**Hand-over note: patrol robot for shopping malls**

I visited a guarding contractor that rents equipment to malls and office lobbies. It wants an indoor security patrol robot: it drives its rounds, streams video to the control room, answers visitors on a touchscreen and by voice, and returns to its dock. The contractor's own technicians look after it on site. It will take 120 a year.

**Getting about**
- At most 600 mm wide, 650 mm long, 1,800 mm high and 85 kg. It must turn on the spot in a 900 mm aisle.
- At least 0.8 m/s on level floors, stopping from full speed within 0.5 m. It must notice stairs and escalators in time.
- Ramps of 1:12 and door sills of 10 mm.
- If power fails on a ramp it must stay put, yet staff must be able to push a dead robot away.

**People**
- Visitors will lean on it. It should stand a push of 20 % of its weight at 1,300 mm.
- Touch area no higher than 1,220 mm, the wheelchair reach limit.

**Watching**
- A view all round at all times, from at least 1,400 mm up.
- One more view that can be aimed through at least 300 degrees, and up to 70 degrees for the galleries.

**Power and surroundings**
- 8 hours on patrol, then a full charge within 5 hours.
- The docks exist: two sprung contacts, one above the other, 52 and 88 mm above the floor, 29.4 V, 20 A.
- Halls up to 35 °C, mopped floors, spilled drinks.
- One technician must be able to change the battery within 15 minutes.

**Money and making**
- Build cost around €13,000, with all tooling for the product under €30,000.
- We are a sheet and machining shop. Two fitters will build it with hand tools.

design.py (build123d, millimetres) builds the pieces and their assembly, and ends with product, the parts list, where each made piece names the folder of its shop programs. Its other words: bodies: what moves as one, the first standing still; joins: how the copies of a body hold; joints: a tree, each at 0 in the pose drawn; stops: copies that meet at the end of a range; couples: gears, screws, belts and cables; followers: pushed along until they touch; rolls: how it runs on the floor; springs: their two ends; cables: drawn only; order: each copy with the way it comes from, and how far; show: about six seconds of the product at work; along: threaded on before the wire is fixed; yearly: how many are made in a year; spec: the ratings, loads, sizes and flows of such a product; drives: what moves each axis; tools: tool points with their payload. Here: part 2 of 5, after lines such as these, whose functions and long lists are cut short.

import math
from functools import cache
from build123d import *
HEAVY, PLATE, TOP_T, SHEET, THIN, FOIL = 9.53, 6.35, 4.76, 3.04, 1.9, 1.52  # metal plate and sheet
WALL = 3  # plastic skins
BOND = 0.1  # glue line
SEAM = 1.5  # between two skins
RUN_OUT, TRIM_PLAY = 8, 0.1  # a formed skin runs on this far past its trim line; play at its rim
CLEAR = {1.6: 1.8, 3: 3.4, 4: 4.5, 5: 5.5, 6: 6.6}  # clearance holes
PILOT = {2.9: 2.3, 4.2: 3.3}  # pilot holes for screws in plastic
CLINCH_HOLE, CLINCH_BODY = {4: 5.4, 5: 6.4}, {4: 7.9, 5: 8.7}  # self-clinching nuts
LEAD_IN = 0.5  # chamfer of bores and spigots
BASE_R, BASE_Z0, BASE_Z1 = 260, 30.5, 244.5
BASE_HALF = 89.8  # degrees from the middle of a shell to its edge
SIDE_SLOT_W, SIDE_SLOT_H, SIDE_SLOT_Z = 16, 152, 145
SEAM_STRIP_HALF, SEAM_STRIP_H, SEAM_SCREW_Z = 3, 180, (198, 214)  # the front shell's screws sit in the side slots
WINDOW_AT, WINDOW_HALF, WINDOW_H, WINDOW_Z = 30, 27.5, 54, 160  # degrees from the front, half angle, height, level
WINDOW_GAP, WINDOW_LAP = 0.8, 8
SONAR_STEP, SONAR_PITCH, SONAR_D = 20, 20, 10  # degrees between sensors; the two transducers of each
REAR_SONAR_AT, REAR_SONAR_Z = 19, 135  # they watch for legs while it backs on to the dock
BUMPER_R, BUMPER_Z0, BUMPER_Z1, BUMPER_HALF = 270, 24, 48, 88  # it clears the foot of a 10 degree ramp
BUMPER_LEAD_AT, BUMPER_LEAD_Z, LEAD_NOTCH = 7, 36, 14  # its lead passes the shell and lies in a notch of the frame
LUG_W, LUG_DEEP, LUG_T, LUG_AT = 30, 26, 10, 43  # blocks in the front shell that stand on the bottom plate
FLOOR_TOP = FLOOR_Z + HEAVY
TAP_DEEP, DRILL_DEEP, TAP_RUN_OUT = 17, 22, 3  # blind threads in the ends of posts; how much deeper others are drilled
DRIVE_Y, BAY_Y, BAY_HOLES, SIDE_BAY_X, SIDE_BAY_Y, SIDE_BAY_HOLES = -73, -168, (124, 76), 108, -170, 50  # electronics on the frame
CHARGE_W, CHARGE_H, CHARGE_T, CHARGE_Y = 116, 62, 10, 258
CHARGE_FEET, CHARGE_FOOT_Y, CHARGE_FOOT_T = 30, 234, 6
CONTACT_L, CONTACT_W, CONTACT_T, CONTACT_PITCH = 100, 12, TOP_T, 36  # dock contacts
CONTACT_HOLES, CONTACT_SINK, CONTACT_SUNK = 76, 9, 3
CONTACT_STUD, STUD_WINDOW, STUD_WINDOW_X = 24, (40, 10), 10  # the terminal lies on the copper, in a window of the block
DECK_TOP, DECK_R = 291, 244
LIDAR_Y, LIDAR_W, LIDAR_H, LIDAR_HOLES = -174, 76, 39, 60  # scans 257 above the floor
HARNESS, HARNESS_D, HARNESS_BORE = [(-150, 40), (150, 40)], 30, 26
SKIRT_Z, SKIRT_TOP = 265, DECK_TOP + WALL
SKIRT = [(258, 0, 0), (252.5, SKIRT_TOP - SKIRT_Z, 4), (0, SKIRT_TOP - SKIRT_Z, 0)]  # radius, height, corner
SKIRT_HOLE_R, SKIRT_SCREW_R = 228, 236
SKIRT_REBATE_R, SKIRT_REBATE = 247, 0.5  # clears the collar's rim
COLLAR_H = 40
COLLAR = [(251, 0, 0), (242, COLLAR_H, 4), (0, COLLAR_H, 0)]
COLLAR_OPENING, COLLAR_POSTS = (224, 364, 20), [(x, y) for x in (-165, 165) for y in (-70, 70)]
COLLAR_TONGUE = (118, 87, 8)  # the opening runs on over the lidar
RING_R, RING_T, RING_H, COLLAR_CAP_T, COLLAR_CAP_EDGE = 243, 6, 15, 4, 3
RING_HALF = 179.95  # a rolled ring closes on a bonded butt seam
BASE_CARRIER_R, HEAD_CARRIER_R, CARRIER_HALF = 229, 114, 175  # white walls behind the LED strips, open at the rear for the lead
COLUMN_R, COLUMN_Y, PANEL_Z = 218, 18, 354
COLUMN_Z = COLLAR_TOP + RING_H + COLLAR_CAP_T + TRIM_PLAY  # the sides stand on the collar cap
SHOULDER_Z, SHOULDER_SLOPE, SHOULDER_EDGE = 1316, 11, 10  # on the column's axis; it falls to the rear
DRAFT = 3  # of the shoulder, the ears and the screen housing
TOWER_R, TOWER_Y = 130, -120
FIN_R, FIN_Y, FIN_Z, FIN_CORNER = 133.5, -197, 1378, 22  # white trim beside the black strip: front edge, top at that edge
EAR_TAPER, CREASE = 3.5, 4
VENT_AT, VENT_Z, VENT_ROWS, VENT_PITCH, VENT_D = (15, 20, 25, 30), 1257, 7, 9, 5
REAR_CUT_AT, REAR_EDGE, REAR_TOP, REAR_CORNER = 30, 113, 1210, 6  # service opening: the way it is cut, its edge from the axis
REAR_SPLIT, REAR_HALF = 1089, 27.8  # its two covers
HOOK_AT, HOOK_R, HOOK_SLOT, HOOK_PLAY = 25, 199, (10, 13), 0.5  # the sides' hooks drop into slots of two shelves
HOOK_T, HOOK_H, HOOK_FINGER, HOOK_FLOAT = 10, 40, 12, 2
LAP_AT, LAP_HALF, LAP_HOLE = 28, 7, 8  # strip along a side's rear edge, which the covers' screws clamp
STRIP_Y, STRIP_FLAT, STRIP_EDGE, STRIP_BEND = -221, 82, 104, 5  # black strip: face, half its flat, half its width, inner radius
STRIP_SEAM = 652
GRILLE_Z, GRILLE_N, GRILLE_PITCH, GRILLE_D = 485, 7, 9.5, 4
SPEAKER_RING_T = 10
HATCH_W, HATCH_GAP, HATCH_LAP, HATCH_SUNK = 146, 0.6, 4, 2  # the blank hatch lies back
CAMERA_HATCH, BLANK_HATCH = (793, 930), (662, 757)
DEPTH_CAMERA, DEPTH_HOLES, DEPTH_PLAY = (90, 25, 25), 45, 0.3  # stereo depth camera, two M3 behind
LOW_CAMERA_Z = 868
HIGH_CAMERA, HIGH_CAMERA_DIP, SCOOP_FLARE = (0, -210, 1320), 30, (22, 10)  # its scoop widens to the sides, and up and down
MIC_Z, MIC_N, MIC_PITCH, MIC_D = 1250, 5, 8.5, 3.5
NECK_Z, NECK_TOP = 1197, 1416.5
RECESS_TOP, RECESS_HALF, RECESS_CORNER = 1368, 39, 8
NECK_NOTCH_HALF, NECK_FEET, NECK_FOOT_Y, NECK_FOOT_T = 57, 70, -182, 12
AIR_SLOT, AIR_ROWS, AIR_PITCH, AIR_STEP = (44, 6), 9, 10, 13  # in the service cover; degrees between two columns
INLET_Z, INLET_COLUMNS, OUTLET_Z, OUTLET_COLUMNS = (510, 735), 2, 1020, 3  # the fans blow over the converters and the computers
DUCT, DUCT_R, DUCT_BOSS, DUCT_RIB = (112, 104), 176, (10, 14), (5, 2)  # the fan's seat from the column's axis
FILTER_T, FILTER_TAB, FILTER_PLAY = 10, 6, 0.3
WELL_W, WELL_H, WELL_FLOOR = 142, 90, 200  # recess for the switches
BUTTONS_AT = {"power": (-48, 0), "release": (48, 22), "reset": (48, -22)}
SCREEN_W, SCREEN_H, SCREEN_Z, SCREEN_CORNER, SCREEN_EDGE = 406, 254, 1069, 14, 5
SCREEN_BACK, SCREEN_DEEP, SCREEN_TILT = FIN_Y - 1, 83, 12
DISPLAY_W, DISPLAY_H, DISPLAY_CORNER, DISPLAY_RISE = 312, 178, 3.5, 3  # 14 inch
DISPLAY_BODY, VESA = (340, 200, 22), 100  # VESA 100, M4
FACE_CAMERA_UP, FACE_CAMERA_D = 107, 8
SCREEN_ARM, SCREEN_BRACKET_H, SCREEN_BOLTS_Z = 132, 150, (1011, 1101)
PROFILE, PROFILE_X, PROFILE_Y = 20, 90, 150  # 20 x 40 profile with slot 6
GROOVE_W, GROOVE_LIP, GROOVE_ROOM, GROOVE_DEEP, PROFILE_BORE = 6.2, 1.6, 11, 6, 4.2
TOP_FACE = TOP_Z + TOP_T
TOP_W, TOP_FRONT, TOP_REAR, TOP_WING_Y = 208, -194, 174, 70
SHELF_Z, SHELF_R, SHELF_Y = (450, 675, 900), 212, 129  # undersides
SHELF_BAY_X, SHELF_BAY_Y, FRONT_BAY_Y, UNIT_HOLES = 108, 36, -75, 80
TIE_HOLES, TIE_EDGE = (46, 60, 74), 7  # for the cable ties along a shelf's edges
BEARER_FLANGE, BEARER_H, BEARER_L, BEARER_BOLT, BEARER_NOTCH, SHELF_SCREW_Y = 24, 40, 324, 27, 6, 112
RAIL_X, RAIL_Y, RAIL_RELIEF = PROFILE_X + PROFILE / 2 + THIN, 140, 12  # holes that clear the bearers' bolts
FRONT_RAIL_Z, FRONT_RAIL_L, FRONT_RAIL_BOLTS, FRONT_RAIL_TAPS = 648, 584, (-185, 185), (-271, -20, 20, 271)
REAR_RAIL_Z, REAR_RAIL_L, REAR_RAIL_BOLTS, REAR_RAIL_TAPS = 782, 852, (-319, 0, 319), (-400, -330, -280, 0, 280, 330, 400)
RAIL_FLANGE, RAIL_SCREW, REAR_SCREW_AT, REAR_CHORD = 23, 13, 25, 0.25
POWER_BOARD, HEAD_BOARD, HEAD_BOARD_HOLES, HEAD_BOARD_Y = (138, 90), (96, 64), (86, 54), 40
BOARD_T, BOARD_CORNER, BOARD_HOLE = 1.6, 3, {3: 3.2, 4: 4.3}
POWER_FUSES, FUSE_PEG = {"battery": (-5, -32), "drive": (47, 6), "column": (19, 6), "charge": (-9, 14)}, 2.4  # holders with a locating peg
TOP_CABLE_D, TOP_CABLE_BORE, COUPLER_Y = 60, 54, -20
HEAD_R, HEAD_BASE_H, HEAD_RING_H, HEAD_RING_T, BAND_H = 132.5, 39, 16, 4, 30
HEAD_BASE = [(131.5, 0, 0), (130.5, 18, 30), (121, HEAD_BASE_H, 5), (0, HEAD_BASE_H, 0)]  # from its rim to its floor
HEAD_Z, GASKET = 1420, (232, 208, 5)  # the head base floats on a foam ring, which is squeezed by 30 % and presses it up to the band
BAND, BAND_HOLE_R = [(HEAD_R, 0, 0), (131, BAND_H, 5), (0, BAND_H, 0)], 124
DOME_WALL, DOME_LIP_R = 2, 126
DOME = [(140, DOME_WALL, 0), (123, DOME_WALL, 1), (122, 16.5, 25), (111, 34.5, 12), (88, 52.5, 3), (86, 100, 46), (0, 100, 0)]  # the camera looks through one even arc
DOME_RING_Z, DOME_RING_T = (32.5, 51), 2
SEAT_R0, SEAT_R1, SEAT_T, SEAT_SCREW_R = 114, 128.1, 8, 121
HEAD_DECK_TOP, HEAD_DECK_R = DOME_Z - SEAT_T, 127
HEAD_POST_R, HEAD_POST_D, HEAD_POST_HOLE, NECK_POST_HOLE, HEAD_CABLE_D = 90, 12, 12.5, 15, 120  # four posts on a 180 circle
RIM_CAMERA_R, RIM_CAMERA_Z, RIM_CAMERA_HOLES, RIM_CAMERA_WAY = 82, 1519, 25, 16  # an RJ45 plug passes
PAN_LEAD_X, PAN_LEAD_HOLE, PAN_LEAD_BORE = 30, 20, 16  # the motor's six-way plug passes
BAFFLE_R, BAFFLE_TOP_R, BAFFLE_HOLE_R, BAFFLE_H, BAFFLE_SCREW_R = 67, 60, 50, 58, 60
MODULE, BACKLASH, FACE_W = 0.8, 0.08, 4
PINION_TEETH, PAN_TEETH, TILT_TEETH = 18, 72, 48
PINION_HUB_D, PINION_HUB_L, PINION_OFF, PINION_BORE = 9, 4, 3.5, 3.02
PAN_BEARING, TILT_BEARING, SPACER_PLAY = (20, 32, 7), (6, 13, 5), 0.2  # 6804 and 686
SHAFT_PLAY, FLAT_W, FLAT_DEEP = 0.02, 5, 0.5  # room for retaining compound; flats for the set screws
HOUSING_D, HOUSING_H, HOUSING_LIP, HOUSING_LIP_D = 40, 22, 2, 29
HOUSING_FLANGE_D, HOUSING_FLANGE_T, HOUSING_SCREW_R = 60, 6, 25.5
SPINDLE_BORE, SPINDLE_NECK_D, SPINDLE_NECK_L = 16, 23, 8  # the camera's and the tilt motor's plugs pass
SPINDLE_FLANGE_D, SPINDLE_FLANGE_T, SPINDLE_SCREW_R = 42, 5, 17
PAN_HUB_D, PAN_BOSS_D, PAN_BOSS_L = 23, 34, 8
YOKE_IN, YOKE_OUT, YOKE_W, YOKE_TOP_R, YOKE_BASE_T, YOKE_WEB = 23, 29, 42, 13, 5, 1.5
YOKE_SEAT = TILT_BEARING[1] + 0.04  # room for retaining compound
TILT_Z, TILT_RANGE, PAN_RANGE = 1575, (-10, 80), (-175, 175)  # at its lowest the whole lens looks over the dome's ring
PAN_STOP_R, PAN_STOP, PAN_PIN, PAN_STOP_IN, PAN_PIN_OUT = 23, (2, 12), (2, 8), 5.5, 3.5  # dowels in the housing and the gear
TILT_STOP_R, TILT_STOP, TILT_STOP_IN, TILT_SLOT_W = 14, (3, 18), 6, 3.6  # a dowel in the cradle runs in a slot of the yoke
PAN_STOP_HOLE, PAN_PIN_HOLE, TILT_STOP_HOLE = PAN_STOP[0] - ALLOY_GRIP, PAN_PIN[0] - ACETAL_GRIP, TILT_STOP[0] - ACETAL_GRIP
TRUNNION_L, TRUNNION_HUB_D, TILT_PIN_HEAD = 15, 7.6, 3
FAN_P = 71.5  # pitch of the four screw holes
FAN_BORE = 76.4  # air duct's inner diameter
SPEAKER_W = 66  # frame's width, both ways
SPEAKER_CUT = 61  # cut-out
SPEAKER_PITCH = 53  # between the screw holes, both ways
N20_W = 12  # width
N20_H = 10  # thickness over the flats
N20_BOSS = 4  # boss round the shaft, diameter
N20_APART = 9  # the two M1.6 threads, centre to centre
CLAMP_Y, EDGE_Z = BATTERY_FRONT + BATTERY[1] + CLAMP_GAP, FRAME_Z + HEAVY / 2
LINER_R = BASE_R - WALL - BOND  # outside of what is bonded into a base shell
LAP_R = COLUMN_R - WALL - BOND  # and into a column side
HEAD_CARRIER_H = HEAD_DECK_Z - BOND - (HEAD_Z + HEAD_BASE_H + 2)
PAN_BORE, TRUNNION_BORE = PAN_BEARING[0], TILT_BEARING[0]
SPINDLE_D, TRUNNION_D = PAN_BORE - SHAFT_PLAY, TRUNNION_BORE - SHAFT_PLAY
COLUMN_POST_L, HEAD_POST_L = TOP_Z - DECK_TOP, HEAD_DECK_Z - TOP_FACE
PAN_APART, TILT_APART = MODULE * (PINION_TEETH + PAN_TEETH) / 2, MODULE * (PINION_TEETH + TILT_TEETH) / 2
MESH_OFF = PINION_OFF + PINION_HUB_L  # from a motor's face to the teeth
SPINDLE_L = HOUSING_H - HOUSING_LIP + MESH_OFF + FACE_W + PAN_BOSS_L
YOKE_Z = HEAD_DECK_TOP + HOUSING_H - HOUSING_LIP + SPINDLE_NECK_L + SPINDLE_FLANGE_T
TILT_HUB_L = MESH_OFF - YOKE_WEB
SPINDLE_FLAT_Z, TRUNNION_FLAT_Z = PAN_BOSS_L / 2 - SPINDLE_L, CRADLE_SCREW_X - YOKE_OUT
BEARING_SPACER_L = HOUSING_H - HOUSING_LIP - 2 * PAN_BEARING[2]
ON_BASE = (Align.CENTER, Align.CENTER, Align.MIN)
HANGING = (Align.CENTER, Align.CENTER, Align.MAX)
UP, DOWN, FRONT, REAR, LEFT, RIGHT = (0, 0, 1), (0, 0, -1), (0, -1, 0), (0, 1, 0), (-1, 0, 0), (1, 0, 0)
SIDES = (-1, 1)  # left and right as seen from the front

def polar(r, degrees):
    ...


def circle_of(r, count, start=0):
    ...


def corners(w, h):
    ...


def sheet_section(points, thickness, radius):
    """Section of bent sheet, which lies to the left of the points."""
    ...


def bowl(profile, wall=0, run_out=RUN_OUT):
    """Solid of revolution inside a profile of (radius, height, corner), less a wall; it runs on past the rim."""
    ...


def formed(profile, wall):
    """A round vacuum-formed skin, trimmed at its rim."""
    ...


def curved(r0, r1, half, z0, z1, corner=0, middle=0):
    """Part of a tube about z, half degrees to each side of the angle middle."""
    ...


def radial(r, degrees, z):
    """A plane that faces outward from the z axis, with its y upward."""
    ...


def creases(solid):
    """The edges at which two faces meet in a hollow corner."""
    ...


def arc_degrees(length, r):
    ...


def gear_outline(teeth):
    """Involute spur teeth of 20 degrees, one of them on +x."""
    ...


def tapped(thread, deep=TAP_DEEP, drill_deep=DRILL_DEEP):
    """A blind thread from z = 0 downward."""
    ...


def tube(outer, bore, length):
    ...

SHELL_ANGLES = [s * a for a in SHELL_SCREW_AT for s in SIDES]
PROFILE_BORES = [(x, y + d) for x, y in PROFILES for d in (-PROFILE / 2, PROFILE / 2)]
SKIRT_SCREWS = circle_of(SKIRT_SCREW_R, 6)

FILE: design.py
def make_charge_block():
    """Insulates the two dock contacts; its face lies at y = 0."""
    foot = CHARGE_Y - CHARGE_FOOT_Y
    with BuildPart() as block:
        with BuildSketch(Plane.XZ):
            with Locations((0, CHARGE_H / 2)):
                RectangleRounded(CHARGE_W, CHARGE_H, 4)
        extrude(amount=CHARGE_T)
        Box(CHARGE_FEET + 18, foot + 8, CHARGE_FOOT_T, align=(Align.CENTER, Align.MAX, Align.MIN))
        with Locations((-CHARGE_FEET / 2, -foot), (CHARGE_FEET / 2, -foot)):
            Hole(CLEAR[4] / 2)
        with BuildSketch(Plane.XZ):
            with Locations((0, CHARGE_H / 2)):
                with GridLocations(0, CONTACT_PITCH, 1, 2):
                    SlotOverall(CONTACT_L + 0.6, CONTACT_W + 0.6)
        extrude(amount=CONTACT_SUNK, mode=Mode.SUBTRACT)
        with BuildSketch(Plane.XZ):
            with Locations(*[(s * STUD_WINDOW_X, (CHARGE_H + s * CONTACT_PITCH) / 2) for s in SIDES]):
                RectangleRounded(*STUD_WINDOW, 3)
        extrude(amount=CHARGE_T, mode=Mode.SUBTRACT)
        with Locations(*[Plane.XZ * Pos(x, CHARGE_H / 2 + z) for x, z in corners(CONTACT_HOLES, CONTACT_PITCH)]):
            Hole(CLEAR[4] / 2)
    return block.part


def make_charge_strip():
    """Its end screws only hold it; the stud between them clamps the terminal, with nothing but metal in the stack."""
    with BuildPart() as strip:
        with BuildSketch():
            SlotOverall(CONTACT_L, CONTACT_W)
        extrude(amount=CONTACT_T)
        with Locations(*[(x, 0, CONTACT_T) for x in (-CONTACT_HOLES / 2, CONTACT_STUD, CONTACT_HOLES / 2)]):
            CounterSinkHole(CLEAR[4] / 2, CONTACT_SINK / 2, counter_sink_angle=90)
    return strip.part


# ---------------------------------------------------------------- base skins and collar; curved ones face +x

def base_shell(foot):
    with BuildPart() as shell:
        add(curved(BASE_R - WALL, BASE_R, BASE_HALF, foot, BASE_Z1))
        with BuildSketch(*[radial(BASE_R, a, SIDE_SLOT_Z) for a in (-90, 90)]):
            SlotOverall(SIDE_SLOT_H, SIDE_SLOT_W, rotation=90)
        extrude(amount=2 * WALL, both=True, mode=Mode.SUBTRACT)
    return shell.part


def make_front_shell():
    """It runs down behind the whole bumper, and bears on the rims of both steel plates."""
    with BuildPart() as shell:
        add(base_shell(BUMPER_Z0))
        for a in (-WINDOW_AT, WINDOW_AT):
            add(curved(BASE_R - 2 * WALL, BASE_R + WALL, WINDOW_HALF + arc_degrees(WINDOW_GAP, BASE_R), WINDOW_Z - WINDOW_H / 2 - WINDOW_GAP,
                       WINDOW_Z + WINDOW_H / 2 + WINDOW_GAP, 3 + WINDOW_GAP, a), mode=Mode.SUBTRACT)
        with Locations(radial(BASE_R, BUMPER_LEAD_AT, BUMPER_LEAD_Z)):
            Hole(LEAD_NOTCH / 2, 2 * WALL)
    return shell.part


def make_rear_shell():
    with BuildPart() as shell:
        add(base_shell(BASE_Z0))
        add(curved(BASE_R - 2 * WALL, BASE_R + WALL, arc_degrees(CHARGE_W / 2 + SEAM, BASE_R - WALL), FLOOR_TOP - SEAM, FLOOR_TOP + CHARGE_H + SEAM, 4), mode=Mode.SUBTRACT)
        with Locations(*[radial(BASE_R, s * REAR_SONAR_AT, REAR_SONAR_Z + z) for s in SIDES for z in (-SONAR_PITCH / 2, SONAR_PITCH / 2)]):
            Hole(SONAR_D / 2 + 0.25, 2 * WALL)
        with Locations(*[radial(BASE_R, a, EDGE_Z) for a in SHELL_ANGLES]):
            Hole(CLEAR[5] / 2, 2 * WALL)
    return shell.part


def make_sensor_window():
    with BuildPart() as window:
        add(curved(BASE_R - WALL, BASE_R, WINDOW_HALF, -WINDOW_H / 2, WINDOW_H / 2, 3))
        with Locations(*[radial(BASE_R, a, z) for a in (-SONAR_STEP, 0, SONAR_STEP) for z in (-SONAR_PITCH / 2, SONAR_PITCH / 2)]):
            Hole(SONAR_D / 2 + 0.25, 2 * WALL)
    return window.part


def make_window_frame():
    """Laps both windows and the shell from behind."""
    lap = arc_degrees(WINDOW_LAP, BASE_R)
    with BuildPart() as frame:
        add(curved(LINER_R - WALL, LINER_R, WINDOW_AT + WINDOW_HALF + lap, -WINDOW_H / 2 - WINDOW_LAP, WINDOW_H / 2 + WINDOW_LAP, 6))
        for a in (-WINDOW_AT, WINDOW_AT):
            add(curved(LINER_R - 2 * WALL, BASE_R, WINDOW_HALF - lap, WINDOW_LAP - WINDOW_H / 2, WINDOW_H / 2 - WINDOW_LAP, 3, a), mode=Mode.SUBTRACT)
    return frame.part


def make_seam_strip():
    """The dark floor of each side slot: it is bonded into the front shell, and the rear shell laps it."""
    with BuildPart() as strip:
        add(curved(LINER_R - WALL, LINER_R, SEAM_STRIP_HALF, -SEAM_STRIP_H / 2, SEAM_STRIP_H / 2, 5))
        with Locations(*[radial(LINER_R, 0, z - SIDE_SLOT_Z) for z in SEAM_SCREW_Z]):
            Hole(CLEAR[5] / 2, 2 * WALL)
    return strip.part


def make_base_lug():
    with BuildPart() as lug:
        with BuildSketch() as plan:
            Circle(LINER_R)
            with Locations((LINER_R - LUG_DEEP, 0)):
                Rectangle(2 * LUG_DEEP, LUG_W, align=(Align.MIN, Align.CENTER), mode=Mode.INTERSECT)
            fillet(plan.vertices().group_by(Axis.X)[0], 8)
        extrude(amount=LUG_T)
    return lug.part


def make_bumper():
    """Rubber safety edge, taped to the shell by its whole back."""
    back, middle = BASE_R + BOND, (BUMPER_Z0 + BUMPER_Z1) / 2
    with BuildPart() as bumper:
        with BuildSketch(Plane.XZ.rotated((0, 0, -BUMPER_HALF))) as section:
            with Locations((back, middle)):
                Rectangle(BUMPER_R - back, BUMPER_Z1 - BUMPER_Z0, align=(Align.MIN, Align.CENTER))
            fillet(section.vertices().group_by(Axis.X)[-1], 8)
            with Locations((BUMPER_R - 5, middle)):
                Ellipse(3.2, 7, mode=Mode.SUBTRACT)  # switching chamber
        revolve(axis=Axis.Z, revolution_arc=2 * BUMPER_HALF)
    return bumper.part


def make_collar_skirt():
    with BuildPart() as skirt:
        add(formed(SKIRT, WALL))
        Hole(SKIRT_HOLE_R)
        with Locations(*SKIRT_SCREWS):
            Hole(CLEAR[4] / 2)
        with Locations((0, 0, SKIRT_TOP - SKIRT_Z - SKIRT_REBATE)):
            add(tube(2 * BASE_R, 2 * SKIRT_REBATE_R, WALL), mode=Mode.SUBTRACT)
    return skirt.part


def collar_opening():
    with BuildSketch() as opening:
        RectangleRounded(*COLLAR_OPENING)
        with Locations((0, LIDAR_Y)):
            RectangleRounded(*COLLAR_TONGUE)
    return opening.sketch


def make_collar():
    with BuildPart() as collar:
        add(formed(COLLAR, WALL))
        extrude(collar_opening(), 2 * COLLAR_H, mode=Mode.SUBTRACT)
        with Locations(*COLLAR_POSTS):
            Hole(CLEAR[4] / 2)
    return collar.part


def make_base_light_ring():
    return curved(RING_R - RING_T, RING_R, RING_HALF, 0, RING_H - BOND)


def make_base_led_carrier():
    return curved(BASE_CARRIER_R - WALL, BASE_CARRIER_R, CARRIER_HALF, 0, RING_H - 1)


def make_collar_cap():
    with BuildPart() as cap:
        Cylinder(RING_R, COLLAR_CAP_T, align=ON_BASE)
        fillet(cap.edges().sort_by(Axis.Z)[-1], COLLAR_CAP_EDGE)
        extrude(collar_opening(), COLLAR_CAP_T, mode=Mode.SUBTRACT)
        with Locations(*COLLAR_POSTS):
            Hole(CLEAR[4] / 2)
    return cap.part


# ---------------------------------------------------------------- column frame

def profile_grooves():
    """The six T-grooves of the profile, as outlines."""
    shape = [(-1, GROOVE_W / 2), (GROOVE_LIP, GROOVE_W / 2), (GROOVE_LIP, GROOVE_ROOM / 2), (GROOVE_LIP + 2.1, GROOVE_ROOM / 2), (GROOVE_DEEP, GROOVE_ROOM / 2 - 2.3)]
    shape += [(deep, -across) for deep, across in shape[::-1]]
    half = PROFILE / 2
    return ([[(side * (half - deep), y + across) for deep, across in shape] for side in (-1, 1) for y in (-half, half)]
            + [[(across, side * (PROFILE - deep)) for deep, across in shape] for side in (-1, 1)])


PROFILE_VOID = [(0, -5.5), (2.5, -4.5), (6, -1.5), (6, 1.5), (2.5, 4.5), (0, 5.5), (-2.5, 4.5), (-6, 1.5), (-6, -1.5), (-2.5, -4.5)]
BEARER_BOLTS_Z = [z - BEARER_BOLT for z in SHELF_Z]
POST_TAPS_Z = sorted({*(FRONT_RAIL_Z + z for z in FRONT_RAIL_BOLTS), *(REAR_RAIL_Z + z for z in REAR_RAIL_BOLTS), *SCREEN_BOLTS_Z})


def make_column_post():
    """Cross holes between its grooves set the heights of shelves, rails and screen; all four posts are alike."""
    with BuildPart() as post:
        with BuildSketch():
            RectangleRounded(PROFILE, 2 * PROFILE, 1.5)
            for outline in [*profile_grooves(), PROFILE_VOID]:
                Polygon(*outline, align=None, mode=Mode.SUBTRACT)
            with GridLocations(0, PROFILE, 1, 2):
                Circle(PROFILE_BORE / 2, mode=Mode.SUBTRACT)
        extrude(amount=COLUMN_POST_L)
        with Locations(Pos(0, 0, COLUMN_POST_L), Rot(180, 0, 0)):
            with GridLocations(0, PROFILE, 1, 2):
                Cylinder(5 / 2, TAP_DEEP, align=HANGING, mode=Mode.SUBTRACT)
        for levels, d in ((BEARER_BOLTS_Z, CLEAR[5]), (POST_TAPS_Z, 5)):
            with Locations(*[Plane.YZ * Pos(0, z - DECK_TOP) for z in levels]):
                Hole(d / 2)
    return post.part


BEARER_SECTION = [(BEARER_FLANGE, 0), (0, 0), (0, -BEARER_H)]
BEARER_X = PROFILE_X - PROFILE / 2 - THIN  # its web lies on the inner faces of two posts
SHELF_SCREWS = corners(2 * PROFILE_X, 2 * SHELF_SCREW_Y)
HOOKS = [Pos(0, COLUMN_Y) * Rot(0, 0, a) * Pos(HOOK_R, 0) for a in (180 - HOOK_AT, 180 + HOOK_AT, -HOOK_AT, HOOK_AT)]
BAYS = [(-SHELF_BAY_X, SHELF_BAY_Y), (SHELF_BAY_X, SHELF_BAY_Y), (0, FRONT_BAY_Y)]
HEAD_POSTS = circle_of(HEAD_POST_R, 4, 45)


def make_shelf_bearer():
    """Bolted through two posts, between which its flange lies."""
    with BuildPart() as bearer:
        extrude(sheet_section(BEARER_SECTION, THIN, THIN), BEARER_L / 2, both=True)
        with Locations((0, -BEARER_NOTCH)):
            with Locations(*[(0, 0, s * (SHELF_Y + BEARER_L / 2)) for s in SIDES]):
                Box(3 * BEARER_FLANGE, BEARER_H, BEARER_L, align=(Align.CENTER, Align.MIN, Align.CENTER), mode=Mode.SUBTRACT)
        with Locations(*[place for s in SIDES for place in (Plane.XZ * Pos(PROFILE_X - BEARER_X, s * SHELF_SCREW_Y), Plane.YZ * Pos(-BEARER_BOLT, s * PROFILE_Y))]):
            Hole(CLINCH_HOLE[5] / 2)
    return bearer.part


def make_shelf():
    with BuildPart() as shelf:
        with BuildSketch() as plan:
            with Locations((0, COLUMN_Y)):
                Circle(SHELF_R)
            Rectangle(3 * SHELF_R, 2 * SHELF_Y, mode=Mode.INTERSECT)
            fillet(plan.vertices().filter_by(lambda v: abs(v.Y) > SHELF_Y - 1), 8)
            with Locations(*HOOKS):
                RectangleRounded(*HOOK_SLOT, 1, mode=Mode.SUBTRACT)
        extrude(amount=SHEET)
        with Locations(*SHELF_SCREWS):
            Hole(CLEAR[5] / 2)
        with Locations(*[spot for x in TIE_HOLES for spot in corners(2 * x, 2 * (SHELF_Y - TIE_EDGE))]):
            Hole(CLEAR[4] / 2)
        with Locations(*[(x + u, y + v) for x, y in BAYS for u, v in circle_of(UNIT_HOLES / 2, 4)]):
            Hole(CLEAR[4] / 2)
    return shelf.part


HEAD_BOARD_SCREWS = [(x, HEAD_BOARD_Y + y) for x, y in corners(*HEAD_BOARD_HOLES)]
TOP_CABLE_WAYS = [(0, TOWER_Y), (0, SHELF_Y)]
NECK_SCREWS = [(-NECK_FEET / 2, NECK_FOOT_Y), (NECK_FEET / 2, NECK_FOOT_Y)]


def make_top_plate():
    with BuildPart() as plate:
        with BuildSketch() as plan:
            with Locations((0, COLUMN_Y)):
                Circle(SHELF_R)
            with Locations((0, TOP_WING_Y)):
                Rectangle(3 * SHELF_R, SHELF_Y - TOP_WING_Y, align=(Align.CENTER, Align.MIN), mode=Mode.INTERSECT)
            with Locations((0, TOP_FRONT)):
                Rectangle(TOP_W, TOP_REAR - TOP_FRONT, align=(Align.CENTER, Align.MIN))
            fillet(plan.vertices().group_by(Axis.Y)[0], 20)
            fillet(plan.vertices().filter_by(lambda v: v.Y > 0), 5)
        extrude(amount=TOP_T)
        with Locations(*TOP_CABLE_WAYS):
            Hole(TOP_CABLE_D / 2)
        with Locations(*PROFILE_BORES, *[(x, TOWER_Y + y) for x, y in HEAD_POSTS]):
            Hole(CLEAR[5] / 2)
        with Locations(*NECK_SCREWS, *[(s * UNIT_HOLES / 2, COUPLER_Y) for s in SIDES]):
            Hole(CLEAR[4] / 2)
        with Locations(*HEAD_BOARD_SCREWS):
            Hole(3 / 2)
    return plate.part


WING_WAY = Vector(1, 1).normalized()  # along the right wing of the black strip
WING_OUT = Vector(1, -1).normalized()
FRONT_BEND = Vector(RAIL_X, STRIP_Y + RAIL_X - STRIP_FLAT + WALL * math.sqrt(2))
FRONT_RAIL_SECTION = [tuple(FRONT_BEND - WING_WAY * RAIL_FLANGE)[:2], tuple(FRONT_BEND)[:2], (RAIL_X, -RAIL_Y)]
FRONT_TAP = FRONT_BEND - WING_WAY * RAIL_SCREW
REAR_OUT, REAR_WAY = Vector(polar(1, 90 - REAR_SCREW_AT)), Vector(polar(1, -REAR_SCREW_AT))
REAR_TAP = Vector(0, COLUMN_Y) + REAR_OUT * (LAP_R - WALL - REAR_CHORD)  # the flange is a chord of the lap strip
REAR_BEND = REAR_TAP + REAR_WAY * ((RAIL_X - REAR_TAP.X) / REAR_WAY.X)
REAR_RAIL_SECTION = [(RAIL_X, RAIL_Y), tuple(REAR_BEND)[:2], tuple(REAR_BEND - REAR_WAY * RAIL_FLANGE)[:2]]


def rail(section, level, length, y, bolts, tap, out, taps):
    """Bolts to a post and takes the covers' screws in clinch nuts; turned end for end it serves the other side."""
    with BuildPart() as strip:
        extrude(sheet_section(section, THIN, THIN), length / 2, both=True)
        for levels, d in ((bolts, CLEAR[5]), ({s * (z - level) for z in BEARER_BOLTS_Z for s in SIDES}, RAIL_RELIEF)):
            with Locations(*[Plane((RAIL_X, y, z), z_dir=RIGHT) for z in levels]):
                Hole(d / 2, 2 * THIN)
        with Locations(*[Plane((tap.X, tap.Y, z), z_dir=out) for z in taps]):
            Hole(CLINCH_HOLE[4] / 2, 2 * THIN)
    return strip.part


def make_front_rail():
    return rail(FRONT_RAIL_SECTION, FRONT_RAIL_Z, FRONT_RAIL_L, -PROFILE_Y, FRONT_RAIL_BOLTS, FRONT_TAP, WING_OUT, FRONT_RAIL_TAPS)


def make_rear_rail():
    return rail(REAR_RAIL_SECTION, REAR_RAIL_Z, REAR_RAIL_L, PROFILE_Y, REAR_RAIL_BOLTS, REAR_TAP, REAR_OUT, REAR_RAIL_TAPS)


def circuit_board(size, holes, hole, pegs=()):
    with BuildPart() as board:
        with BuildSketch():
            RectangleRounded(*size, BOARD_CORNER)
        extrude(amount=BOARD_T)
        with Locations(*corners(*holes)):
            Hole(hole / 2)
        for peg in pegs:
            with Locations(peg):
                Hole(FUSE_PEG / 2)
    return board.part


def make_power_board():
    return circuit_board(POWER_BOARD, BAY_HOLES, BOARD_HOLE[4], POWER_FUSES.values())


def make_head_board():
    return circuit_board(HEAD_BOARD, HEAD_BOARD_HOLES, BOARD_HOLE[3])


# ---------------------------------------------------------------- column skins

SLOPE = math.tan(math.radians(SHOULDER_SLOPE))
VENTS = [Pos(0, COLUMN_Y) * radial(COLUMN_R, -a, VENT_Z + VENT_PITCH * (k - (VENT_ROWS - 1) / 2)).location for a in VENT_AT for k in range(VENT_ROWS)]


@cache
def column_body(wall=0, past=1):
    """Column, trim and right ear as one solid, less a wall; it runs past the trim lines."""
    lean, foot = math.tan(math.radians(DRAFT)), COLUMN_Z - past
    with BuildPart() as ear:
        with BuildSketch(Plane.XZ.offset(past - FIN_Y)):
            half = [(x, SCREEN_H / 2 - wall + (SCREEN_W / 2 - x) * lean) for x in (-past, COLUMN_R + 10)]
            Polygon(*[(x, SCREEN_Z - h) for x, h in half], *[(x, SCREEN_Z + h) for x, h in half[::-1]], align=None)
        extrude(amount=FIN_Y - past - COLUMN_Y)
        split(bisect_by=Plane((SCREEN_W / 2, FIN_Y, 0), z_dir=(*polar(1, -EAR_TAPER), 0)).offset(-wall), keep=Keep.BOTTOM)
        fillet(ear.faces().sort_by(Axis.X)[-1].edges().filter_by(lambda e: abs(e.tangent_at(0).Y) > 0.9), SCREEN_CORNER - wall)
        with Locations((0, COLUMN_Y - 30, SCREEN_Z)):  # it ends inside the column
            Box(3 * COLUMN_R, COLUMN_R, 2 * SCREEN_H, align=(Align.CENTER, Align.MIN, Align.CENTER), mode=Mode.SUBTRACT)
    with BuildPart() as body:
        with Locations((0, COLUMN_Y, foot)):
            Cylinder(COLUMN_R - wall, FIN_Z - foot, align=ON_BASE, rotation=(0, 0, 180))
        split(bisect_by=Plane((0, COLUMN_Y, SHOULDER_Z), z_dir=(lean, SLOPE, 1)).offset(-wall), keep=Keep.BOTTOM)
        fillet(body.faces().sort_by(Axis.Z)[-1].edges(), SHOULDER_EDGE - wall)
        with Locations((0, TOWER_Y, foot)):
            Cylinder(FIN_R - wall, FIN_Z + past - foot, align=ON_BASE, rotation=(0, 0, 180))
        add(ear.part)
        fillet(creases(body.part), CREASE + wall)
    return body.part


def side_outline():
    """What the trimming leaves of a column side, seen from the side: y, z."""
    back = COLUMN_Y + COLUMN_R + 10
    with BuildSketch() as outline:
        Polygon((FIN_Y, COLUMN_Z), (back, COLUMN_Z), (back, FIN_Z - SLOPE * (back - FIN_Y)), (FIN_Y, FIN_Z), align=None)
        fillet(outline.vertices().sort_by(Axis.Y)[-1], FIN_CORNER)
    return outline.sketch


@cache
def make_right_side():
    with BuildPart() as side:
        add(column_body())
        add(column_body(WALL, 2), mode=Mode.SUBTRACT)
        extrude(Plane.YZ.offset(SEAM / 2) * side_outline(), 2 * COLUMN_R, mode=Mode.INTERSECT)
        with BuildSketch(Pos(0, COLUMN_Y) * radial(0, REAR_CUT_AT, REAR_TOP).location):  # service opening
            with Locations((REAR_EDGE, 0)):
                RectangleRounded(COLUMN_R, REAR_TOP, REAR_CORNER, align=(Align.MIN, Align.MAX))
        extrude(amount=COLUMN_R, mode=Mode.SUBTRACT)
        with Locations(*VENTS):
            Hole(VENT_D / 2, 2 * WALL)
    return side.part


def make_left_side():
    with BuildPart() as side:
        mirror(make_right_side(), about=Plane.YZ)
    return side.part


def make_skin_hook():
    """Bonded into a side by its long edge; y = 0 is the shelf's top, and the tapered finger draws the side in."""
    half, back = HOOK_SLOT[0] / 2 - HOOK_PLAY, LAP_R - HOOK_R
    with BuildPart() as hook:
        with BuildSketch() as outline:
            Polygon((-half, -HOOK_FINGER), (0, -HOOK_FINGER), (half, -SHEET - HOOK_FLOAT), (half, HOOK_FLOAT), (back, HOOK_FLOAT), (back, HOOK_H), (half, HOOK_H), (-half, HOOK_FINGER), align=None)
            fillet(outline.vertices().filter_by(lambda v: v.X < back - 1), 1)
        extrude(amount=HOOK_T)
    return hook.part

def make_lap_strip():
    """Its wide holes leave a side free to find its place; turned end for end it serves the other side."""
    with BuildPart() as strip:
        add(curved(LAP_R - WALL, LAP_R, LAP_HALF, -REAR_RAIL_L / 2, REAR_RAIL_L / 2))
        with Locations(*[radial(LAP_R, LAP_AT - REAR_SCREW_AT, z) for z in REAR_RAIL_TAPS]):
            Hole(LAP_HOLE / 2, 2 * WALL)
    return strip.part


STRIP_SECTION = [(-STRIP_EDGE, STRIP_Y + STRIP_EDGE - STRIP_FLAT), (-STRIP_FLAT, STRIP_Y), (STRIP_FLAT, STRIP_Y), (STRIP_EDGE, STRIP_Y + STRIP_EDGE - STRIP_FLAT)]
STRIP_FACE = Plane.XZ.offset(-STRIP_Y)
WING_SCREW = FRONT_TAP + WING_OUT * WALL
DOOR_SCREWS, PANEL_SCREWS = ([Plane((s * WING_SCREW.X, WING_SCREW.Y, FRONT_RAIL_Z + z), z_dir=(s * WING_OUT.X, WING_OUT.Y, 0)).location for s in (-1, 1) for z in levels]
                             for levels in (FRONT_RAIL_TAPS[:2], FRONT_RAIL_TAPS[2:]))


def strip_panel(z0, z1, screws):
    with BuildPart() as panel:
        extrude(Pos(0, 0, z0) * sheet_section(STRIP_SECTION, WALL, STRIP_BEND), z1 - z0, dir=UP)
        with Locations(*screws):
            Hole(CLEAR[4] / 2, 2 * WALL)
    return panel.part


def make_lower_panel():
    with BuildPart() as panel:
        add(strip_panel(PANEL_Z, STRIP_SEAM - SEAM / 2, DOOR_SCREWS))
        with Locations(STRIP_FACE * Pos(0, GRILLE_Z)):
            with GridLocations(GRILLE_PITCH, GRILLE_PITCH, GRILLE_N, GRILLE_N):
                Hole(GRILLE_D / 2, 2 * WALL)
    return panel.part


def make_middle_panel():
    with BuildPart() as panel:
        add(strip_panel(STRIP_SEAM + SEAM / 2, SCREEN_Z - SCREEN_H / 2 - 1, PANEL_SCREWS))
        with BuildSketch(STRIP_FACE):
            for z0, z1 in (CAMERA_HATCH, BLANK_HATCH):
                with Locations((0, (z0 + z1) / 2)):
                    RectangleRounded(HATCH_W, z1 - z0, 4)
        extrude(amount=-WALL, mode=Mode.SUBTRACT)
    return panel.part


def hatch(height, sunk=0):
    """Set into the middle panel, whose face is z = 0, with a rim that is bonded behind it."""
    with BuildPart() as cover:
        with BuildSketch(Plane.XY.offset(-sunk)):
            RectangleRounded(HATCH_W - 2 * HATCH_GAP, height - 2 * HATCH_GAP, 4 - HATCH_GAP)
        extrude(amount=sunk - WALL - BOND)
        with BuildSketch(Plane.XY.offset(-WALL - BOND)):
            RectangleRounded(HATCH_W + 2 * HATCH_LAP, height + 2 * HATCH_LAP, 4)
        extrude(amount=-2)
        if not sunk:
            with BuildSketch(Plane.XY.offset(-WALL)):
                RectangleRounded(HATCH_W - 4 * HATCH_LAP, height - 4 * HATCH_LAP, 4)
            extrude(amount=-WALL, mode=Mode.SUBTRACT)
    return cover.part


def camera_pocket(wall, ahead):
    """The room for a depth camera whose face is z = 0, grown by a wall."""
    long, high, deep = DEPTH_CAMERA
    with BuildPart() as pocket:
        with BuildSketch(Plane.XY.offset(-deep - wall)):
            SlotOverall(long + 2 * (DEPTH_PLAY + wall), high + 2 * (DEPTH_PLAY + wall))
        extrude(amount=deep + wall + ahead)
        if not wall:
            with Locations((0, 0, -deep)):
                Cylinder(7, 2 * WALL, align=HANGING)  # for the plug
                with GridLocations(DEPTH_HOLES, 0, 2, 1):
                    Cylinder(CLEAR[3] / 2, 2 * WALL, align=HANGING)
    return pocket.part


LOW_CAMERA_SEAT = Location((0, LOW_CAMERA_Z - sum(CAMERA_HATCH) / 2, -1), (0, 0, 90))  # in the hatch


def make_camera_hatch():
    with BuildPart() as cover:
        add(hatch(CAMERA_HATCH[1] - CAMERA_HATCH[0]))
        with Locations(LOW_CAMERA_SEAT):
            add(camera_pocket(WALL, 0))
            add(camera_pocket(0, WALL), mode=Mode.SUBTRACT)
    return cover.part


def make_blank_hatch():
    return hatch(BLANK_HATCH[1] - BLANK_HATCH[0], HATCH_SUNK)


def make_speaker_ring():
    """Bonded behind the grille; the loudspeaker's gasket seals on it."""
    with BuildPart() as ring:
        with BuildSketch():
            RectangleRounded(SPEAKER_W + 14, SPEAKER_W + 14, 8)
            Circle(SPEAKER_CUT / 2 - 1, mode=Mode.SUBTRACT)
        extrude(amount=SPEAKER_RING_T)
        with Locations(*corners(SPEAKER_PITCH, SPEAKER_PITCH)):
            Hole(PILOT[2.9] / 2)
    return ring.part


COVER_SCREWS, SWITCH_SCREWS = ([radial(COLUMN_R, a, REAR_RAIL_Z + z).location for a in (-REAR_SCREW_AT, REAR_SCREW_AT) for z in levels]
                               for levels in ((REAR_RAIL_TAPS[0], 0, REAR_RAIL_TAPS[4]), REAR_RAIL_TAPS[5:]))
WELL_Z = (REAR_SPLIT + REAR_TOP) / 2


def make_service_cover():
    """It has two inlets, and the outlet above them."""
    long, high = AIR_SLOT
    slot = curved(COLUMN_R - 2 * WALL, COLUMN_R + WALL, arc_degrees(long / 2, COLUMN_R), -high / 2, high / 2, 2)
    with BuildPart() as cover:
        add(curved(COLUMN_R - WALL, COLUMN_R, REAR_HALF, PANEL_Z, REAR_SPLIT - SEAM / 2))
        with Locations(*COVER_SCREWS):
            Hole(CLEAR[4] / 2, 2 * WALL)
        for level, columns in (*[(z, INLET_COLUMNS) for z in INLET_Z], (OUTLET_Z, OUTLET_COLUMNS)):
            with Locations(*[Pos(0, 0, level + AIR_PITCH * (row - (AIR_ROWS - 1) / 2)) * Rot(0, 0, AIR_STEP * (k - (columns - 1) / 2))
                             for row in range(AIR_ROWS) for k in range(columns)]):
                add(slot, mode=Mode.SUBTRACT)
    return cover.part


DUCT_IN, FILTER_Z = (DUCT[0] - 2 * WALL, DUCT[1] - 2 * WALL), DUCT_BOSS[1] + FILTER_PLAY


def make_fan_duct():
    """Bonded round an inlet: the fan under z = 0 draws only through the slots and the mat, which slides in from above."""
    deep, ribs_z = COLUMN_R - DUCT_R, FILTER_Z + FILTER_T + FILTER_PLAY
    with BuildPart() as duct:
        with BuildSketch():
            RectangleRounded(*DUCT, WALL)
        extrude(amount=deep)
        with Locations((0, 0, -DUCT_R)):
            Cylinder(LAP_R, 2 * DUCT[1], rotation=(90, 0, 0), mode=Mode.INTERSECT)
        with Locations((0, 0, WALL)):
            Box(*DUCT_IN, deep, align=ON_BASE, mode=Mode.SUBTRACT)
        with BuildSketch(Plane.XY.offset(ribs_z)):  # the mat lies between this rim and the bosses
            Rectangle(*DUCT_IN)
            RectangleRounded(DUCT_IN[0] - 2 * DUCT_RIB[0], DUCT_IN[1] - 2 * DUCT_RIB[0], WALL, mode=Mode.SUBTRACT)
        extrude(amount=DUCT_RIB[1])
        with Locations((0, DUCT[1] / 2, DUCT_BOSS[1])):
            Box(DUCT_IN[0], 4 * WALL, ribs_z - DUCT_BOSS[1], align=ON_BASE, mode=Mode.SUBTRACT)
        with GridLocations(FAN_P, FAN_P, 2, 2):
            Cylinder(DUCT_BOSS[0] / 2, DUCT_BOSS[1], align=ON_BASE)
            Hole(PILOT[4.2] / 2, DUCT_BOSS[1])
        Hole(FAN_BORE / 2, WALL)
    return duct.part


def make_inlet_filter():
    """It stands on y = 0, and its end sticks out of the duct to be gripped."""
    with BuildPart() as mat:
        Box(DUCT_IN[0] - 2 * FILTER_PLAY, DUCT[1] - WALL + FILTER_TAB, FILTER_T, align=(Align.CENTER, Align.MIN, Align.MIN))
    return mat.part


def make_switch_panel():
    """A recess keeps the stop button inside the base's outline."""
    with BuildPart() as panel:
        with BuildSketch(radial(WELL_FLOOR - WALL, 0, WELL_Z)):
            RectangleRounded(WELL_W + 2 * WALL, WELL_H + 2 * WALL, 10 + WALL)
        extrude(amount=COLUMN_R - WELL_FLOOR + WALL)
        Cylinder(COLUMN_R - 1, REAR_TOP, align=ON_BASE, rotation=(0, 0, 180), mode=Mode.INTERSECT)
        add(curved(COLUMN_R - WALL, COLUMN_R, REAR_HALF, REAR_SPLIT + SEAM / 2, REAR_TOP - SEAM, 5))
        with BuildSketch(radial(WELL_FLOOR, 0, WELL_Z)):
            RectangleRounded(WELL_W, WELL_H, 10)
        extrude(amount=COLUMN_R, mode=Mode.SUBTRACT)
        with Locations(*SWITCH_SCREWS):
            Hole(CLEAR[4] / 2, 2 * WALL)
        with Locations(radial(WELL_FLOOR, 0, WELL_Z)):
            Hole(22.3 / 2, 2 * WALL)  # 22 mm control
            with Locations(*BUTTONS_AT.values()):
                Hole(19.4 / 2, 2 * WALL)  # 19 mm push buttons
    return panel.part


# ---------------------------------------------------------------- screen

SCREEN_FACE = Plane((0, 0, SCREEN_DEEP), x_dir=RIGHT, z_dir=(0, *polar(1, 90 - SCREEN_TILT)))  # in the housing
DISPLAY_FACE = Plane(SCREEN_FACE.from_local_coords((0, DISPLAY_RISE)), x_dir=RIGHT, z_dir=SCREEN_FACE.z_dir)
HOUSING_PLACE = Pos(0, SCREEN_BACK, SCREEN_Z) * Plane.XZ.location
DISPLAY_PLACE = HOUSING_PLACE * DISPLAY_FACE.location
DISPLAY_BACK = WALL + BOND + DISPLAY_BODY[2]
BRACKET_PLACE = DISPLAY_PLACE * Pos(0, 0, -DISPLAY_BACK) * Rot(-90, 0, 0)
BRACKET_SECTION = [(-RAIL_X, SCREEN_ARM), (-RAIL_X, 0), (RAIL_X, 0), (RAIL_X, SCREEN_ARM)]


def screen_body(wall=0, past=RUN_OUT):
    grow = past * math.tan(math.radians(DRAFT)) - wall
    with BuildPart() as body:
        with BuildSketch(Plane.XY.offset(-past)):
            RectangleRounded(SCREEN_W + 2 * grow, SCREEN_H + 2 * grow, SCREEN_CORNER + 2 + grow)
        extrude(amount=1.5 * SCREEN_DEEP + past, taper=DRAFT)
        split(bisect_by=SCREEN_FACE.offset(-wall), keep=Keep.BOTTOM)
        fillet(body.faces().filter_by(SCREEN_FACE)[0].edges(), SCREEN_EDGE - wall)
    return body.part


def make_screen_housing():
    with BuildPart() as housing:
        add(screen_body())
        add(screen_body(WALL, 2 * RUN_OUT), mode=Mode.SUBTRACT)
        split(bisect_by=Plane.XY)
        with BuildSketch(DISPLAY_FACE):
            RectangleRounded(DISPLAY_W, DISPLAY_H, DISPLAY_CORNER)
            with Locations((0, FACE_CAMERA_UP)):
                Circle(FACE_CAMERA_D / 2)
        extrude(amount=WALL + 0.5, both=True, mode=Mode.SUBTRACT)
    return housing.part


def make_screen_bracket():
    with BuildPart() as bracket:
        extrude(sheet_section(BRACKET_SECTION, THIN, THIN), SCREEN_BRACKET_H / 2, both=True)
        with Locations(Plane.XZ):
            Hole(HARNESS_D / 2 + 5)
            with GridLocations(VESA, VESA, 2, 2):
                Hole(CLEAR[4] / 2)
        with Locations(*[BRACKET_PLACE.inverse() * Plane((0, -PROFILE_Y, z), z_dir=RIGHT).location for z in SCREEN_BOLTS_Z]):
            Hole(CLEAR[5] / 2, 2 * RAIL_X)
    return bracket.part


# ---------------------------------------------------------------- neck and head

def make_neck():
    with BuildPart() as neck:
        add(curved(TOWER_R - WALL, TOWER_R, RING_HALF, NECK_Z, NECK_TOP - WALL))
        add(curved(TOWER_R - 2 * WALL, TOWER_R + WALL, RECESS_HALF, NECK_Z - 20, RECESS_TOP, RECESS_CORNER), mode=Mode.SUBTRACT)
        add(curved(TOWER_R - 2 * WALL, TOWER_R + WALL, NECK_NOTCH_HALF, NECK_Z - 20, TOP_FACE, 0, 180), mode=Mode.SUBTRACT)  # astride the top plate
    return neck.part


def make_neck_cap():
    with BuildPart() as cap:
        Cylinder(TOWER_R, WALL, align=ON_BASE)
        Hole(HEAD_CABLE_D / 2)
        with Locations(*HEAD_POSTS):
            Hole(NECK_POST_HOLE / 2)
    return cap.part


def make_neck_gasket():
    return tube(*GASKET)


HIGH_CAMERA_PLACE = Plane(HIGH_CAMERA, x_dir=RIGHT, z_dir=(0, *polar(1, 180 + HIGH_CAMERA_DIP))).location


def camera_scoop(wall, ahead):
    """A depth camera's pocket with a flaring mouth, grown by a wall."""
    with BuildPart() as scoop:
        for z in (-wall, ahead):
            with BuildSketch(Plane.XY.offset(z)):
                RectangleRounded(*[side + 2 * (DEPTH_PLAY + wall + 1 + z * math.tan(math.radians(a))) for side, a in zip(DEPTH_CAMERA, SCOOP_FLARE)], 4 + wall)
        loft()
        add(camera_pocket(wall, 1))
    return scoop.part


def make_sensor_panel():
    """The flat recess in the neck, with the downward camera's scoop and the microphone grille."""
    with BuildPart() as scoop:
        with Locations(HIGH_CAMERA_PLACE):
            add(camera_scoop(WALL, 40))
        split(bisect_by=STRIP_FACE.offset(-1), keep=Keep.BOTTOM)
    with BuildPart() as panel:
        with Locations((0, TOWER_Y)):
            add(curved(TOWER_R / 2, TOWER_R, RECESS_HALF - arc_degrees(BOND, TOWER_R), NECK_Z - 20, RECESS_TOP - BOND, RECESS_CORNER, -90))
        split(bisect_by=STRIP_FACE.offset(-WALL))
        split(bisect_by=Plane.XY.offset(NECK_Z))
        with BuildSketch(STRIP_FACE):
            with Locations((0, RECESS_TOP - WALL)):
                RectangleRounded(2 * STRIP_FLAT + 2, RECESS_TOP, 14, align=(Align.CENTER, Align.MAX))
        extrude(amount=TOWER_R, mode=Mode.SUBTRACT)
        with Locations((0, TOWER_Y)):  # bonded inside the neck
            add(curved(TOWER_R - 2 * WALL, TOWER_R - WALL - BOND, RECESS_HALF - 8, RECESS_TOP - 1, RECESS_TOP + 8, 0, -90))
        add(scoop.part)
        with Locations(HIGH_CAMERA_PLACE):
            add(camera_scoop(0, 40), mode=Mode.SUBTRACT)
        with Locations(STRIP_FACE * Pos(0, MIC_Z)):
            with GridLocations(MIC_PITCH, MIC_PITCH, MIC_N, MIC_N):
                Hole(MIC_D / 2, 2 * WALL)
        for x, y in NECK_SCREWS:  # feet on the top plate
            with Locations((x, y + 8, TOP_FACE)):
                Box(14, y + 8 - STRIP_Y - 1, NECK_FOOT_T, align=(Align.CENTER, Align.MAX, Align.MIN))
            with Locations((x, y, TOP_FACE)):
                Hole(PILOT[4.2] / 2, NECK_FOOT_T)
    return panel.part


def make_head_base():
    """Modelled as it is formed, floor up."""
    with BuildPart() as base:
        add(formed(HEAD_BASE, WALL))
        Hole(HEAD_CABLE_D / 2)
        with Locations(*HEAD_POSTS):
            Hole(HEAD_POST_HOLE / 2)
    return base.part


def make_head_light_ring():
    return curved(HEAD_R - HEAD_RING_T, HEAD_R, RING_HALF, 0, HEAD_RING_H - BOND - TRIM_PLAY)


def make_head_led_carrier():
    """Bonded under the head deck."""
    return curved(HEAD_CARRIER_R - WALL, HEAD_CARRIER_R, CARRIER_HALF, 0, HEAD_CARRIER_H)


def make_head_band():
    with BuildPart() as band:
        add(formed(BAND, WALL))
        Hole(BAND_HOLE_R)
    return band.part


def make_dome():
    with BuildPart() as dome:
        add(formed(DOME, DOME_WALL))
        Cylinder(DOME_LIP_R, 2 * DOME[-1][1], align=ON_BASE, mode=Mode.INTERSECT)
    return dome.part


DOME_STEP = [(*DOME[2][:2], 0), DOME[3], (*tuple(Vector(DOME[4][:2]) * 1.4 - Vector(DOME[3][:2]) * 0.4)[:2], 4)]
DOME_STEP.append((0, DOME_STEP[-1][1], 0))


def make_dome_ring():
    """The white ring that is bonded on the dome's step."""
    with BuildPart() as ring:
        add(bowl(DOME_STEP, -BOND - DOME_RING_T))
        add(bowl(DOME_STEP, -BOND), mode=Mode.SUBTRACT)
        split(bisect_by=Plane.XY.offset(DOME_RING_Z[0]))
        split(bisect_by=Plane.XY.offset(DOME_RING_Z[1]), keep=Keep.BOTTOM)
    return ring.part


SEAT_SCREWS, BAFFLE_SCREWS = circle_of(SEAT_SCREW_R, 6), circle_of(BAFFLE_SCREW_R, 3, 30)
HOUSING_SCREWS, YOKE_SCREWS = circle_of(HOUSING_SCREW_R, 3, 30), circle_of(SPINDLE_SCREW_R, 3, 90)
RIM_CAMERAS = [Rot(0, 0, a) * Pos(RIM_CAMERA_R, 0) for a in (0, 90, 180, 270)]


def make_dome_seat():
    """Traps the dome's lip in the band."""
    with BuildPart() as seat:
        Cylinder(SEAT_R1, SEAT_T, align=ON_BASE)
        Hole(SEAT_R0)
        with Locations(*SEAT_SCREWS):
            Hole(PILOT[2.9] / 2)
    return seat.part


def make_head_post():
    with BuildPart() as post:
        Cylinder(HEAD_POST_D / 2, HEAD_POST_L, align=ON_BASE)
        chamfer(post.edges().filter_by(GeomType.CIRCLE), LEAD_IN)
        with Locations(Pos(0, 0, HEAD_POST_L), Rot(180, 0, 0)):
            add(tapped(5), mode=Mode.SUBTRACT)
    return post.part


def make_head_deck():
    with BuildPart() as deck:
        Cylinder(HEAD_DECK_R, FOIL, align=ON_BASE)
        Hole(HOUSING_LIP_D / 2)
        with Locations(*HEAD_POSTS):
            Hole(CLEAR[5] / 2)
        with Locations(*SEAT_SCREWS, *BAFFLE_SCREWS, *HOUSING_SCREWS):
            Hole(CLEAR[3] / 2)
        with Locations(*RIM_CAMERAS):
            Hole(RIM_CAMERA_WAY / 2)  # the camera's own sleeved lead
            with GridLocations(0, RIM_CAMERA_HOLES, 1, 2):
                Hole(CLEAR[3] / 2)
        with Locations((0, PAN_APART)):
            Hole(N20_BOSS / 2 + 0.1)
            with GridLocations(N20_APART, 0, 2, 1):
                Hole(CLEAR[1.6] / 2)
        with Locations((PAN_LEAD_X, PAN_APART)):
            Hole(PAN_LEAD_HOLE / 2)
        with Locations((0, PAN_STOP_R)):
            Hole(PAN_STOP[0] / 2 + 0.15)
    return deck.part


def make_baffle():
    """Hides the gimbal and keeps stray light from the four fixed cameras."""
    with BuildPart() as baffle:
        Cone(BAFFLE_R, BAFFLE_TOP_R, BAFFLE_H, align=ON_BASE)
        Cone(BAFFLE_R - 2, BAFFLE_TOP_R - 2, BAFFLE_H - 2, align=ON_BASE, mode=Mode.SUBTRACT)
        Hole(BAFFLE_HOLE_R)
        with Locations(*BAFFLE_SCREWS):
            Cylinder(5.5, 10, align=ON_BASE)
            Hole(PILOT[2.9] / 2, 10)
    return baffle.part


# ---------------------------------------------------------------- camera gimbal

def make_pan_housing():
    with BuildPart() as housing:
        Cylinder(HOUSING_FLANGE_D / 2, HOUSING_FLANGE_T, align=ON_BASE)
        Cylinder(HOUSING_D / 2, HOUSING_H, align=ON_BASE)
        Cylinder(PAN_BEARING[1] / 2, HOUSING_H - HOUSING_LIP, align=ON_BASE, mode=Mode.SUBTRACT)  # H7 for two 6804
        chamfer(housing.edges().group_by(Axis.Z)[0].sort_by(SortBy.RADIUS)[0], 0.4)
        Hole(HOUSING_LIP_D / 2)
        with Locations(*HOUSING_SCREWS):
            Hole(3 / 2)
        with Locations((0, PAN_STOP_R)):
            Hole(PAN_STOP_HOLE / 2)
    return housing.part


def make_bearing_spacer():
    return tube(PAN_BEARING[1] - SPACER_PLAY, HOUSING_LIP_D, BEARING_SPACER_L)


def make_pan_spindle():
    """Hollow for the cables; z = 0 is the shoulder on the upper bearing."""
    with BuildPart() as spindle:
        Cylinder(SPINDLE_D / 2, SPINDLE_L, align=HANGING)
        chamfer(spindle.edges().sort_by(Axis.Z)[0], 0.5)
        with Locations(Plane((PAN_BORE / 2 - FLAT_DEEP, 0, SPINDLE_FLAT_Z), x_dir=UP, z_dir=RIGHT)):
            Box(FLAT_W, PAN_BORE, 2 * FLAT_DEEP, align=ON_BASE, mode=Mode.SUBTRACT)
        Cylinder(SPINDLE_NECK_D / 2, SPINDLE_NECK_L, align=ON_BASE)
        with Locations((0, 0, SPINDLE_NECK_L)):
            Cylinder(SPINDLE_FLANGE_D / 2, SPINDLE_FLANGE_T, align=ON_BASE)
        Hole(SPINDLE_BORE / 2)
        with Locations(*YOKE_SCREWS):
            Hole(3 / 2)
    return spindle.part


def make_pan_gear():
    with BuildPart() as gear:
        extrude(gear_outline(PAN_TEETH), FACE_W, dir=UP)
        Cylinder(PAN_HUB_D / 2, FACE_W + MESH_OFF, align=ON_BASE)  # reaches up to the lower bearing
        Cylinder(PAN_BOSS_D / 2, PAN_BOSS_L, align=HANGING)
        Hole(PAN_BORE / 2)
        with Locations((0, -PAN_STOP_R)):
            Hole(PAN_PIN_HOLE / 2)
        with Locations(Plane((PAN_BOSS_D / 2, 0, -PAN_BOSS_L / 2), z_dir=RIGHT)):
            Hole(3 / 2, PAN_BOSS_D / 2)
    return gear.part


def make_pinion():
    with BuildPart() as pinion:
        extrude(Pos(0, 0, PINION_HUB_L) * gear_outline(PINION_TEETH), FACE_W, dir=UP)
        Cylinder(PINION_HUB_D / 2, PINION_HUB_L, align=ON_BASE)
        Hole(PINION_BORE / 2)
        with Locations(Plane((0, PINION_HUB_D / 2, PINION_HUB_L / 2), z_dir=REAR)):
            Hole(2 / 2, PINION_HUB_D / 2)
    return pinion.part


def trunnion(hub_l):
    """Its shoulder, at z = 0, bears on a bearing's inner ring."""
    with BuildPart() as pin:
        Cylinder(TRUNNION_D / 2, TRUNNION_L, align=HANGING)
        chamfer(pin.edges().sort_by(Axis.Z)[0], 0.4)
        Cylinder(TRUNNION_HUB_D / 2, hub_l, align=ON_BASE)
    return pin.part


def make_tilt_gear():
    with BuildPart() as gear:
        add(trunnion(TILT_HUB_L))
        with Locations(Plane((0, TRUNNION_BORE / 2 - FLAT_DEEP, TRUNNION_FLAT_Z), x_dir=UP, z_dir=REAR)):
            Box(FLAT_W, TRUNNION_BORE, 2 * FLAT_DEEP, align=ON_BASE, mode=Mode.SUBTRACT)
        extrude(Pos(0, 0, TILT_HUB_L) * gear_outline(TILT_TEETH), FACE_W, dir=UP)
    return gear.part


def make_tilt_pin():
    return trunnion(TILT_PIN_HEAD)


def make_yoke():
    axis, sweep = TILT_Z - YOKE_Z, TILT_RANGE[1] - TILT_RANGE[0] - arc_degrees(TILT_SLOT_W - TILT_STOP[0], TILT_STOP_R)
    pin_way = CenterArc((0, axis), TILT_STOP_R, -90 - sweep / 2, sweep)
    with BuildPart() as yoke:
        with BuildSketch(Plane.YZ):
            Rectangle(YOKE_W, YOKE_BASE_T, align=(Align.CENTER, Align.MIN))
            with Locations((0, axis)):
                Circle(YOKE_TOP_R)
            Polygon((-YOKE_W / 2, YOKE_BASE_T), (YOKE_W / 2, YOKE_BASE_T), (YOKE_TOP_R, axis), (-YOKE_TOP_R, axis), align=None)
        extrude(amount=YOKE_OUT, both=True)
        with Locations((0, 0, YOKE_BASE_T)):
            Box(2 * YOKE_IN, 2 * YOKE_W, 2 * axis, align=ON_BASE, mode=Mode.SUBTRACT)
        Hole(SPINDLE_BORE / 2 + 1, YOKE_BASE_T)
        with Locations(*YOKE_SCREWS):
            Hole(CLEAR[3] / 2, YOKE_BASE_T)
        with Locations(*[Plane((s * YOKE_OUT, 0, axis), z_dir=(s, 0, 0)) for s in (-1, 1)]):
            CounterBoreHole(TILT_BEARING[1] / 2 - 1, YOKE_SEAT / 2, TILT_BEARING[2], YOKE_OUT)
        with Locations(Plane((YOKE_OUT - YOKE_WEB, 0, axis - TILT_APART), x_dir=REAR, z_dir=RIGHT)):  # seat of the tilt motor
            Box(N20_W + 0.6, N20_H + 0.6, YOKE_OUT - YOKE_IN, align=HANGING, mode=Mode.SUBTRACT)
            Hole(N20_BOSS / 2 + 0.15, WALL)
            with GridLocations(N20_APART, 0, 2, 1):
                Hole(CLEAR[1.6] / 2, WALL)
        with BuildSketch(Plane.YZ.offset(-YOKE_OUT)):  # its ends are the tilt's stops
            SlotArc(pin_way, TILT_SLOT_W)
        extrude(amount=YOKE_OUT - YOKE_IN, mode=Mode.SUBTRACT)
    return yoke.part
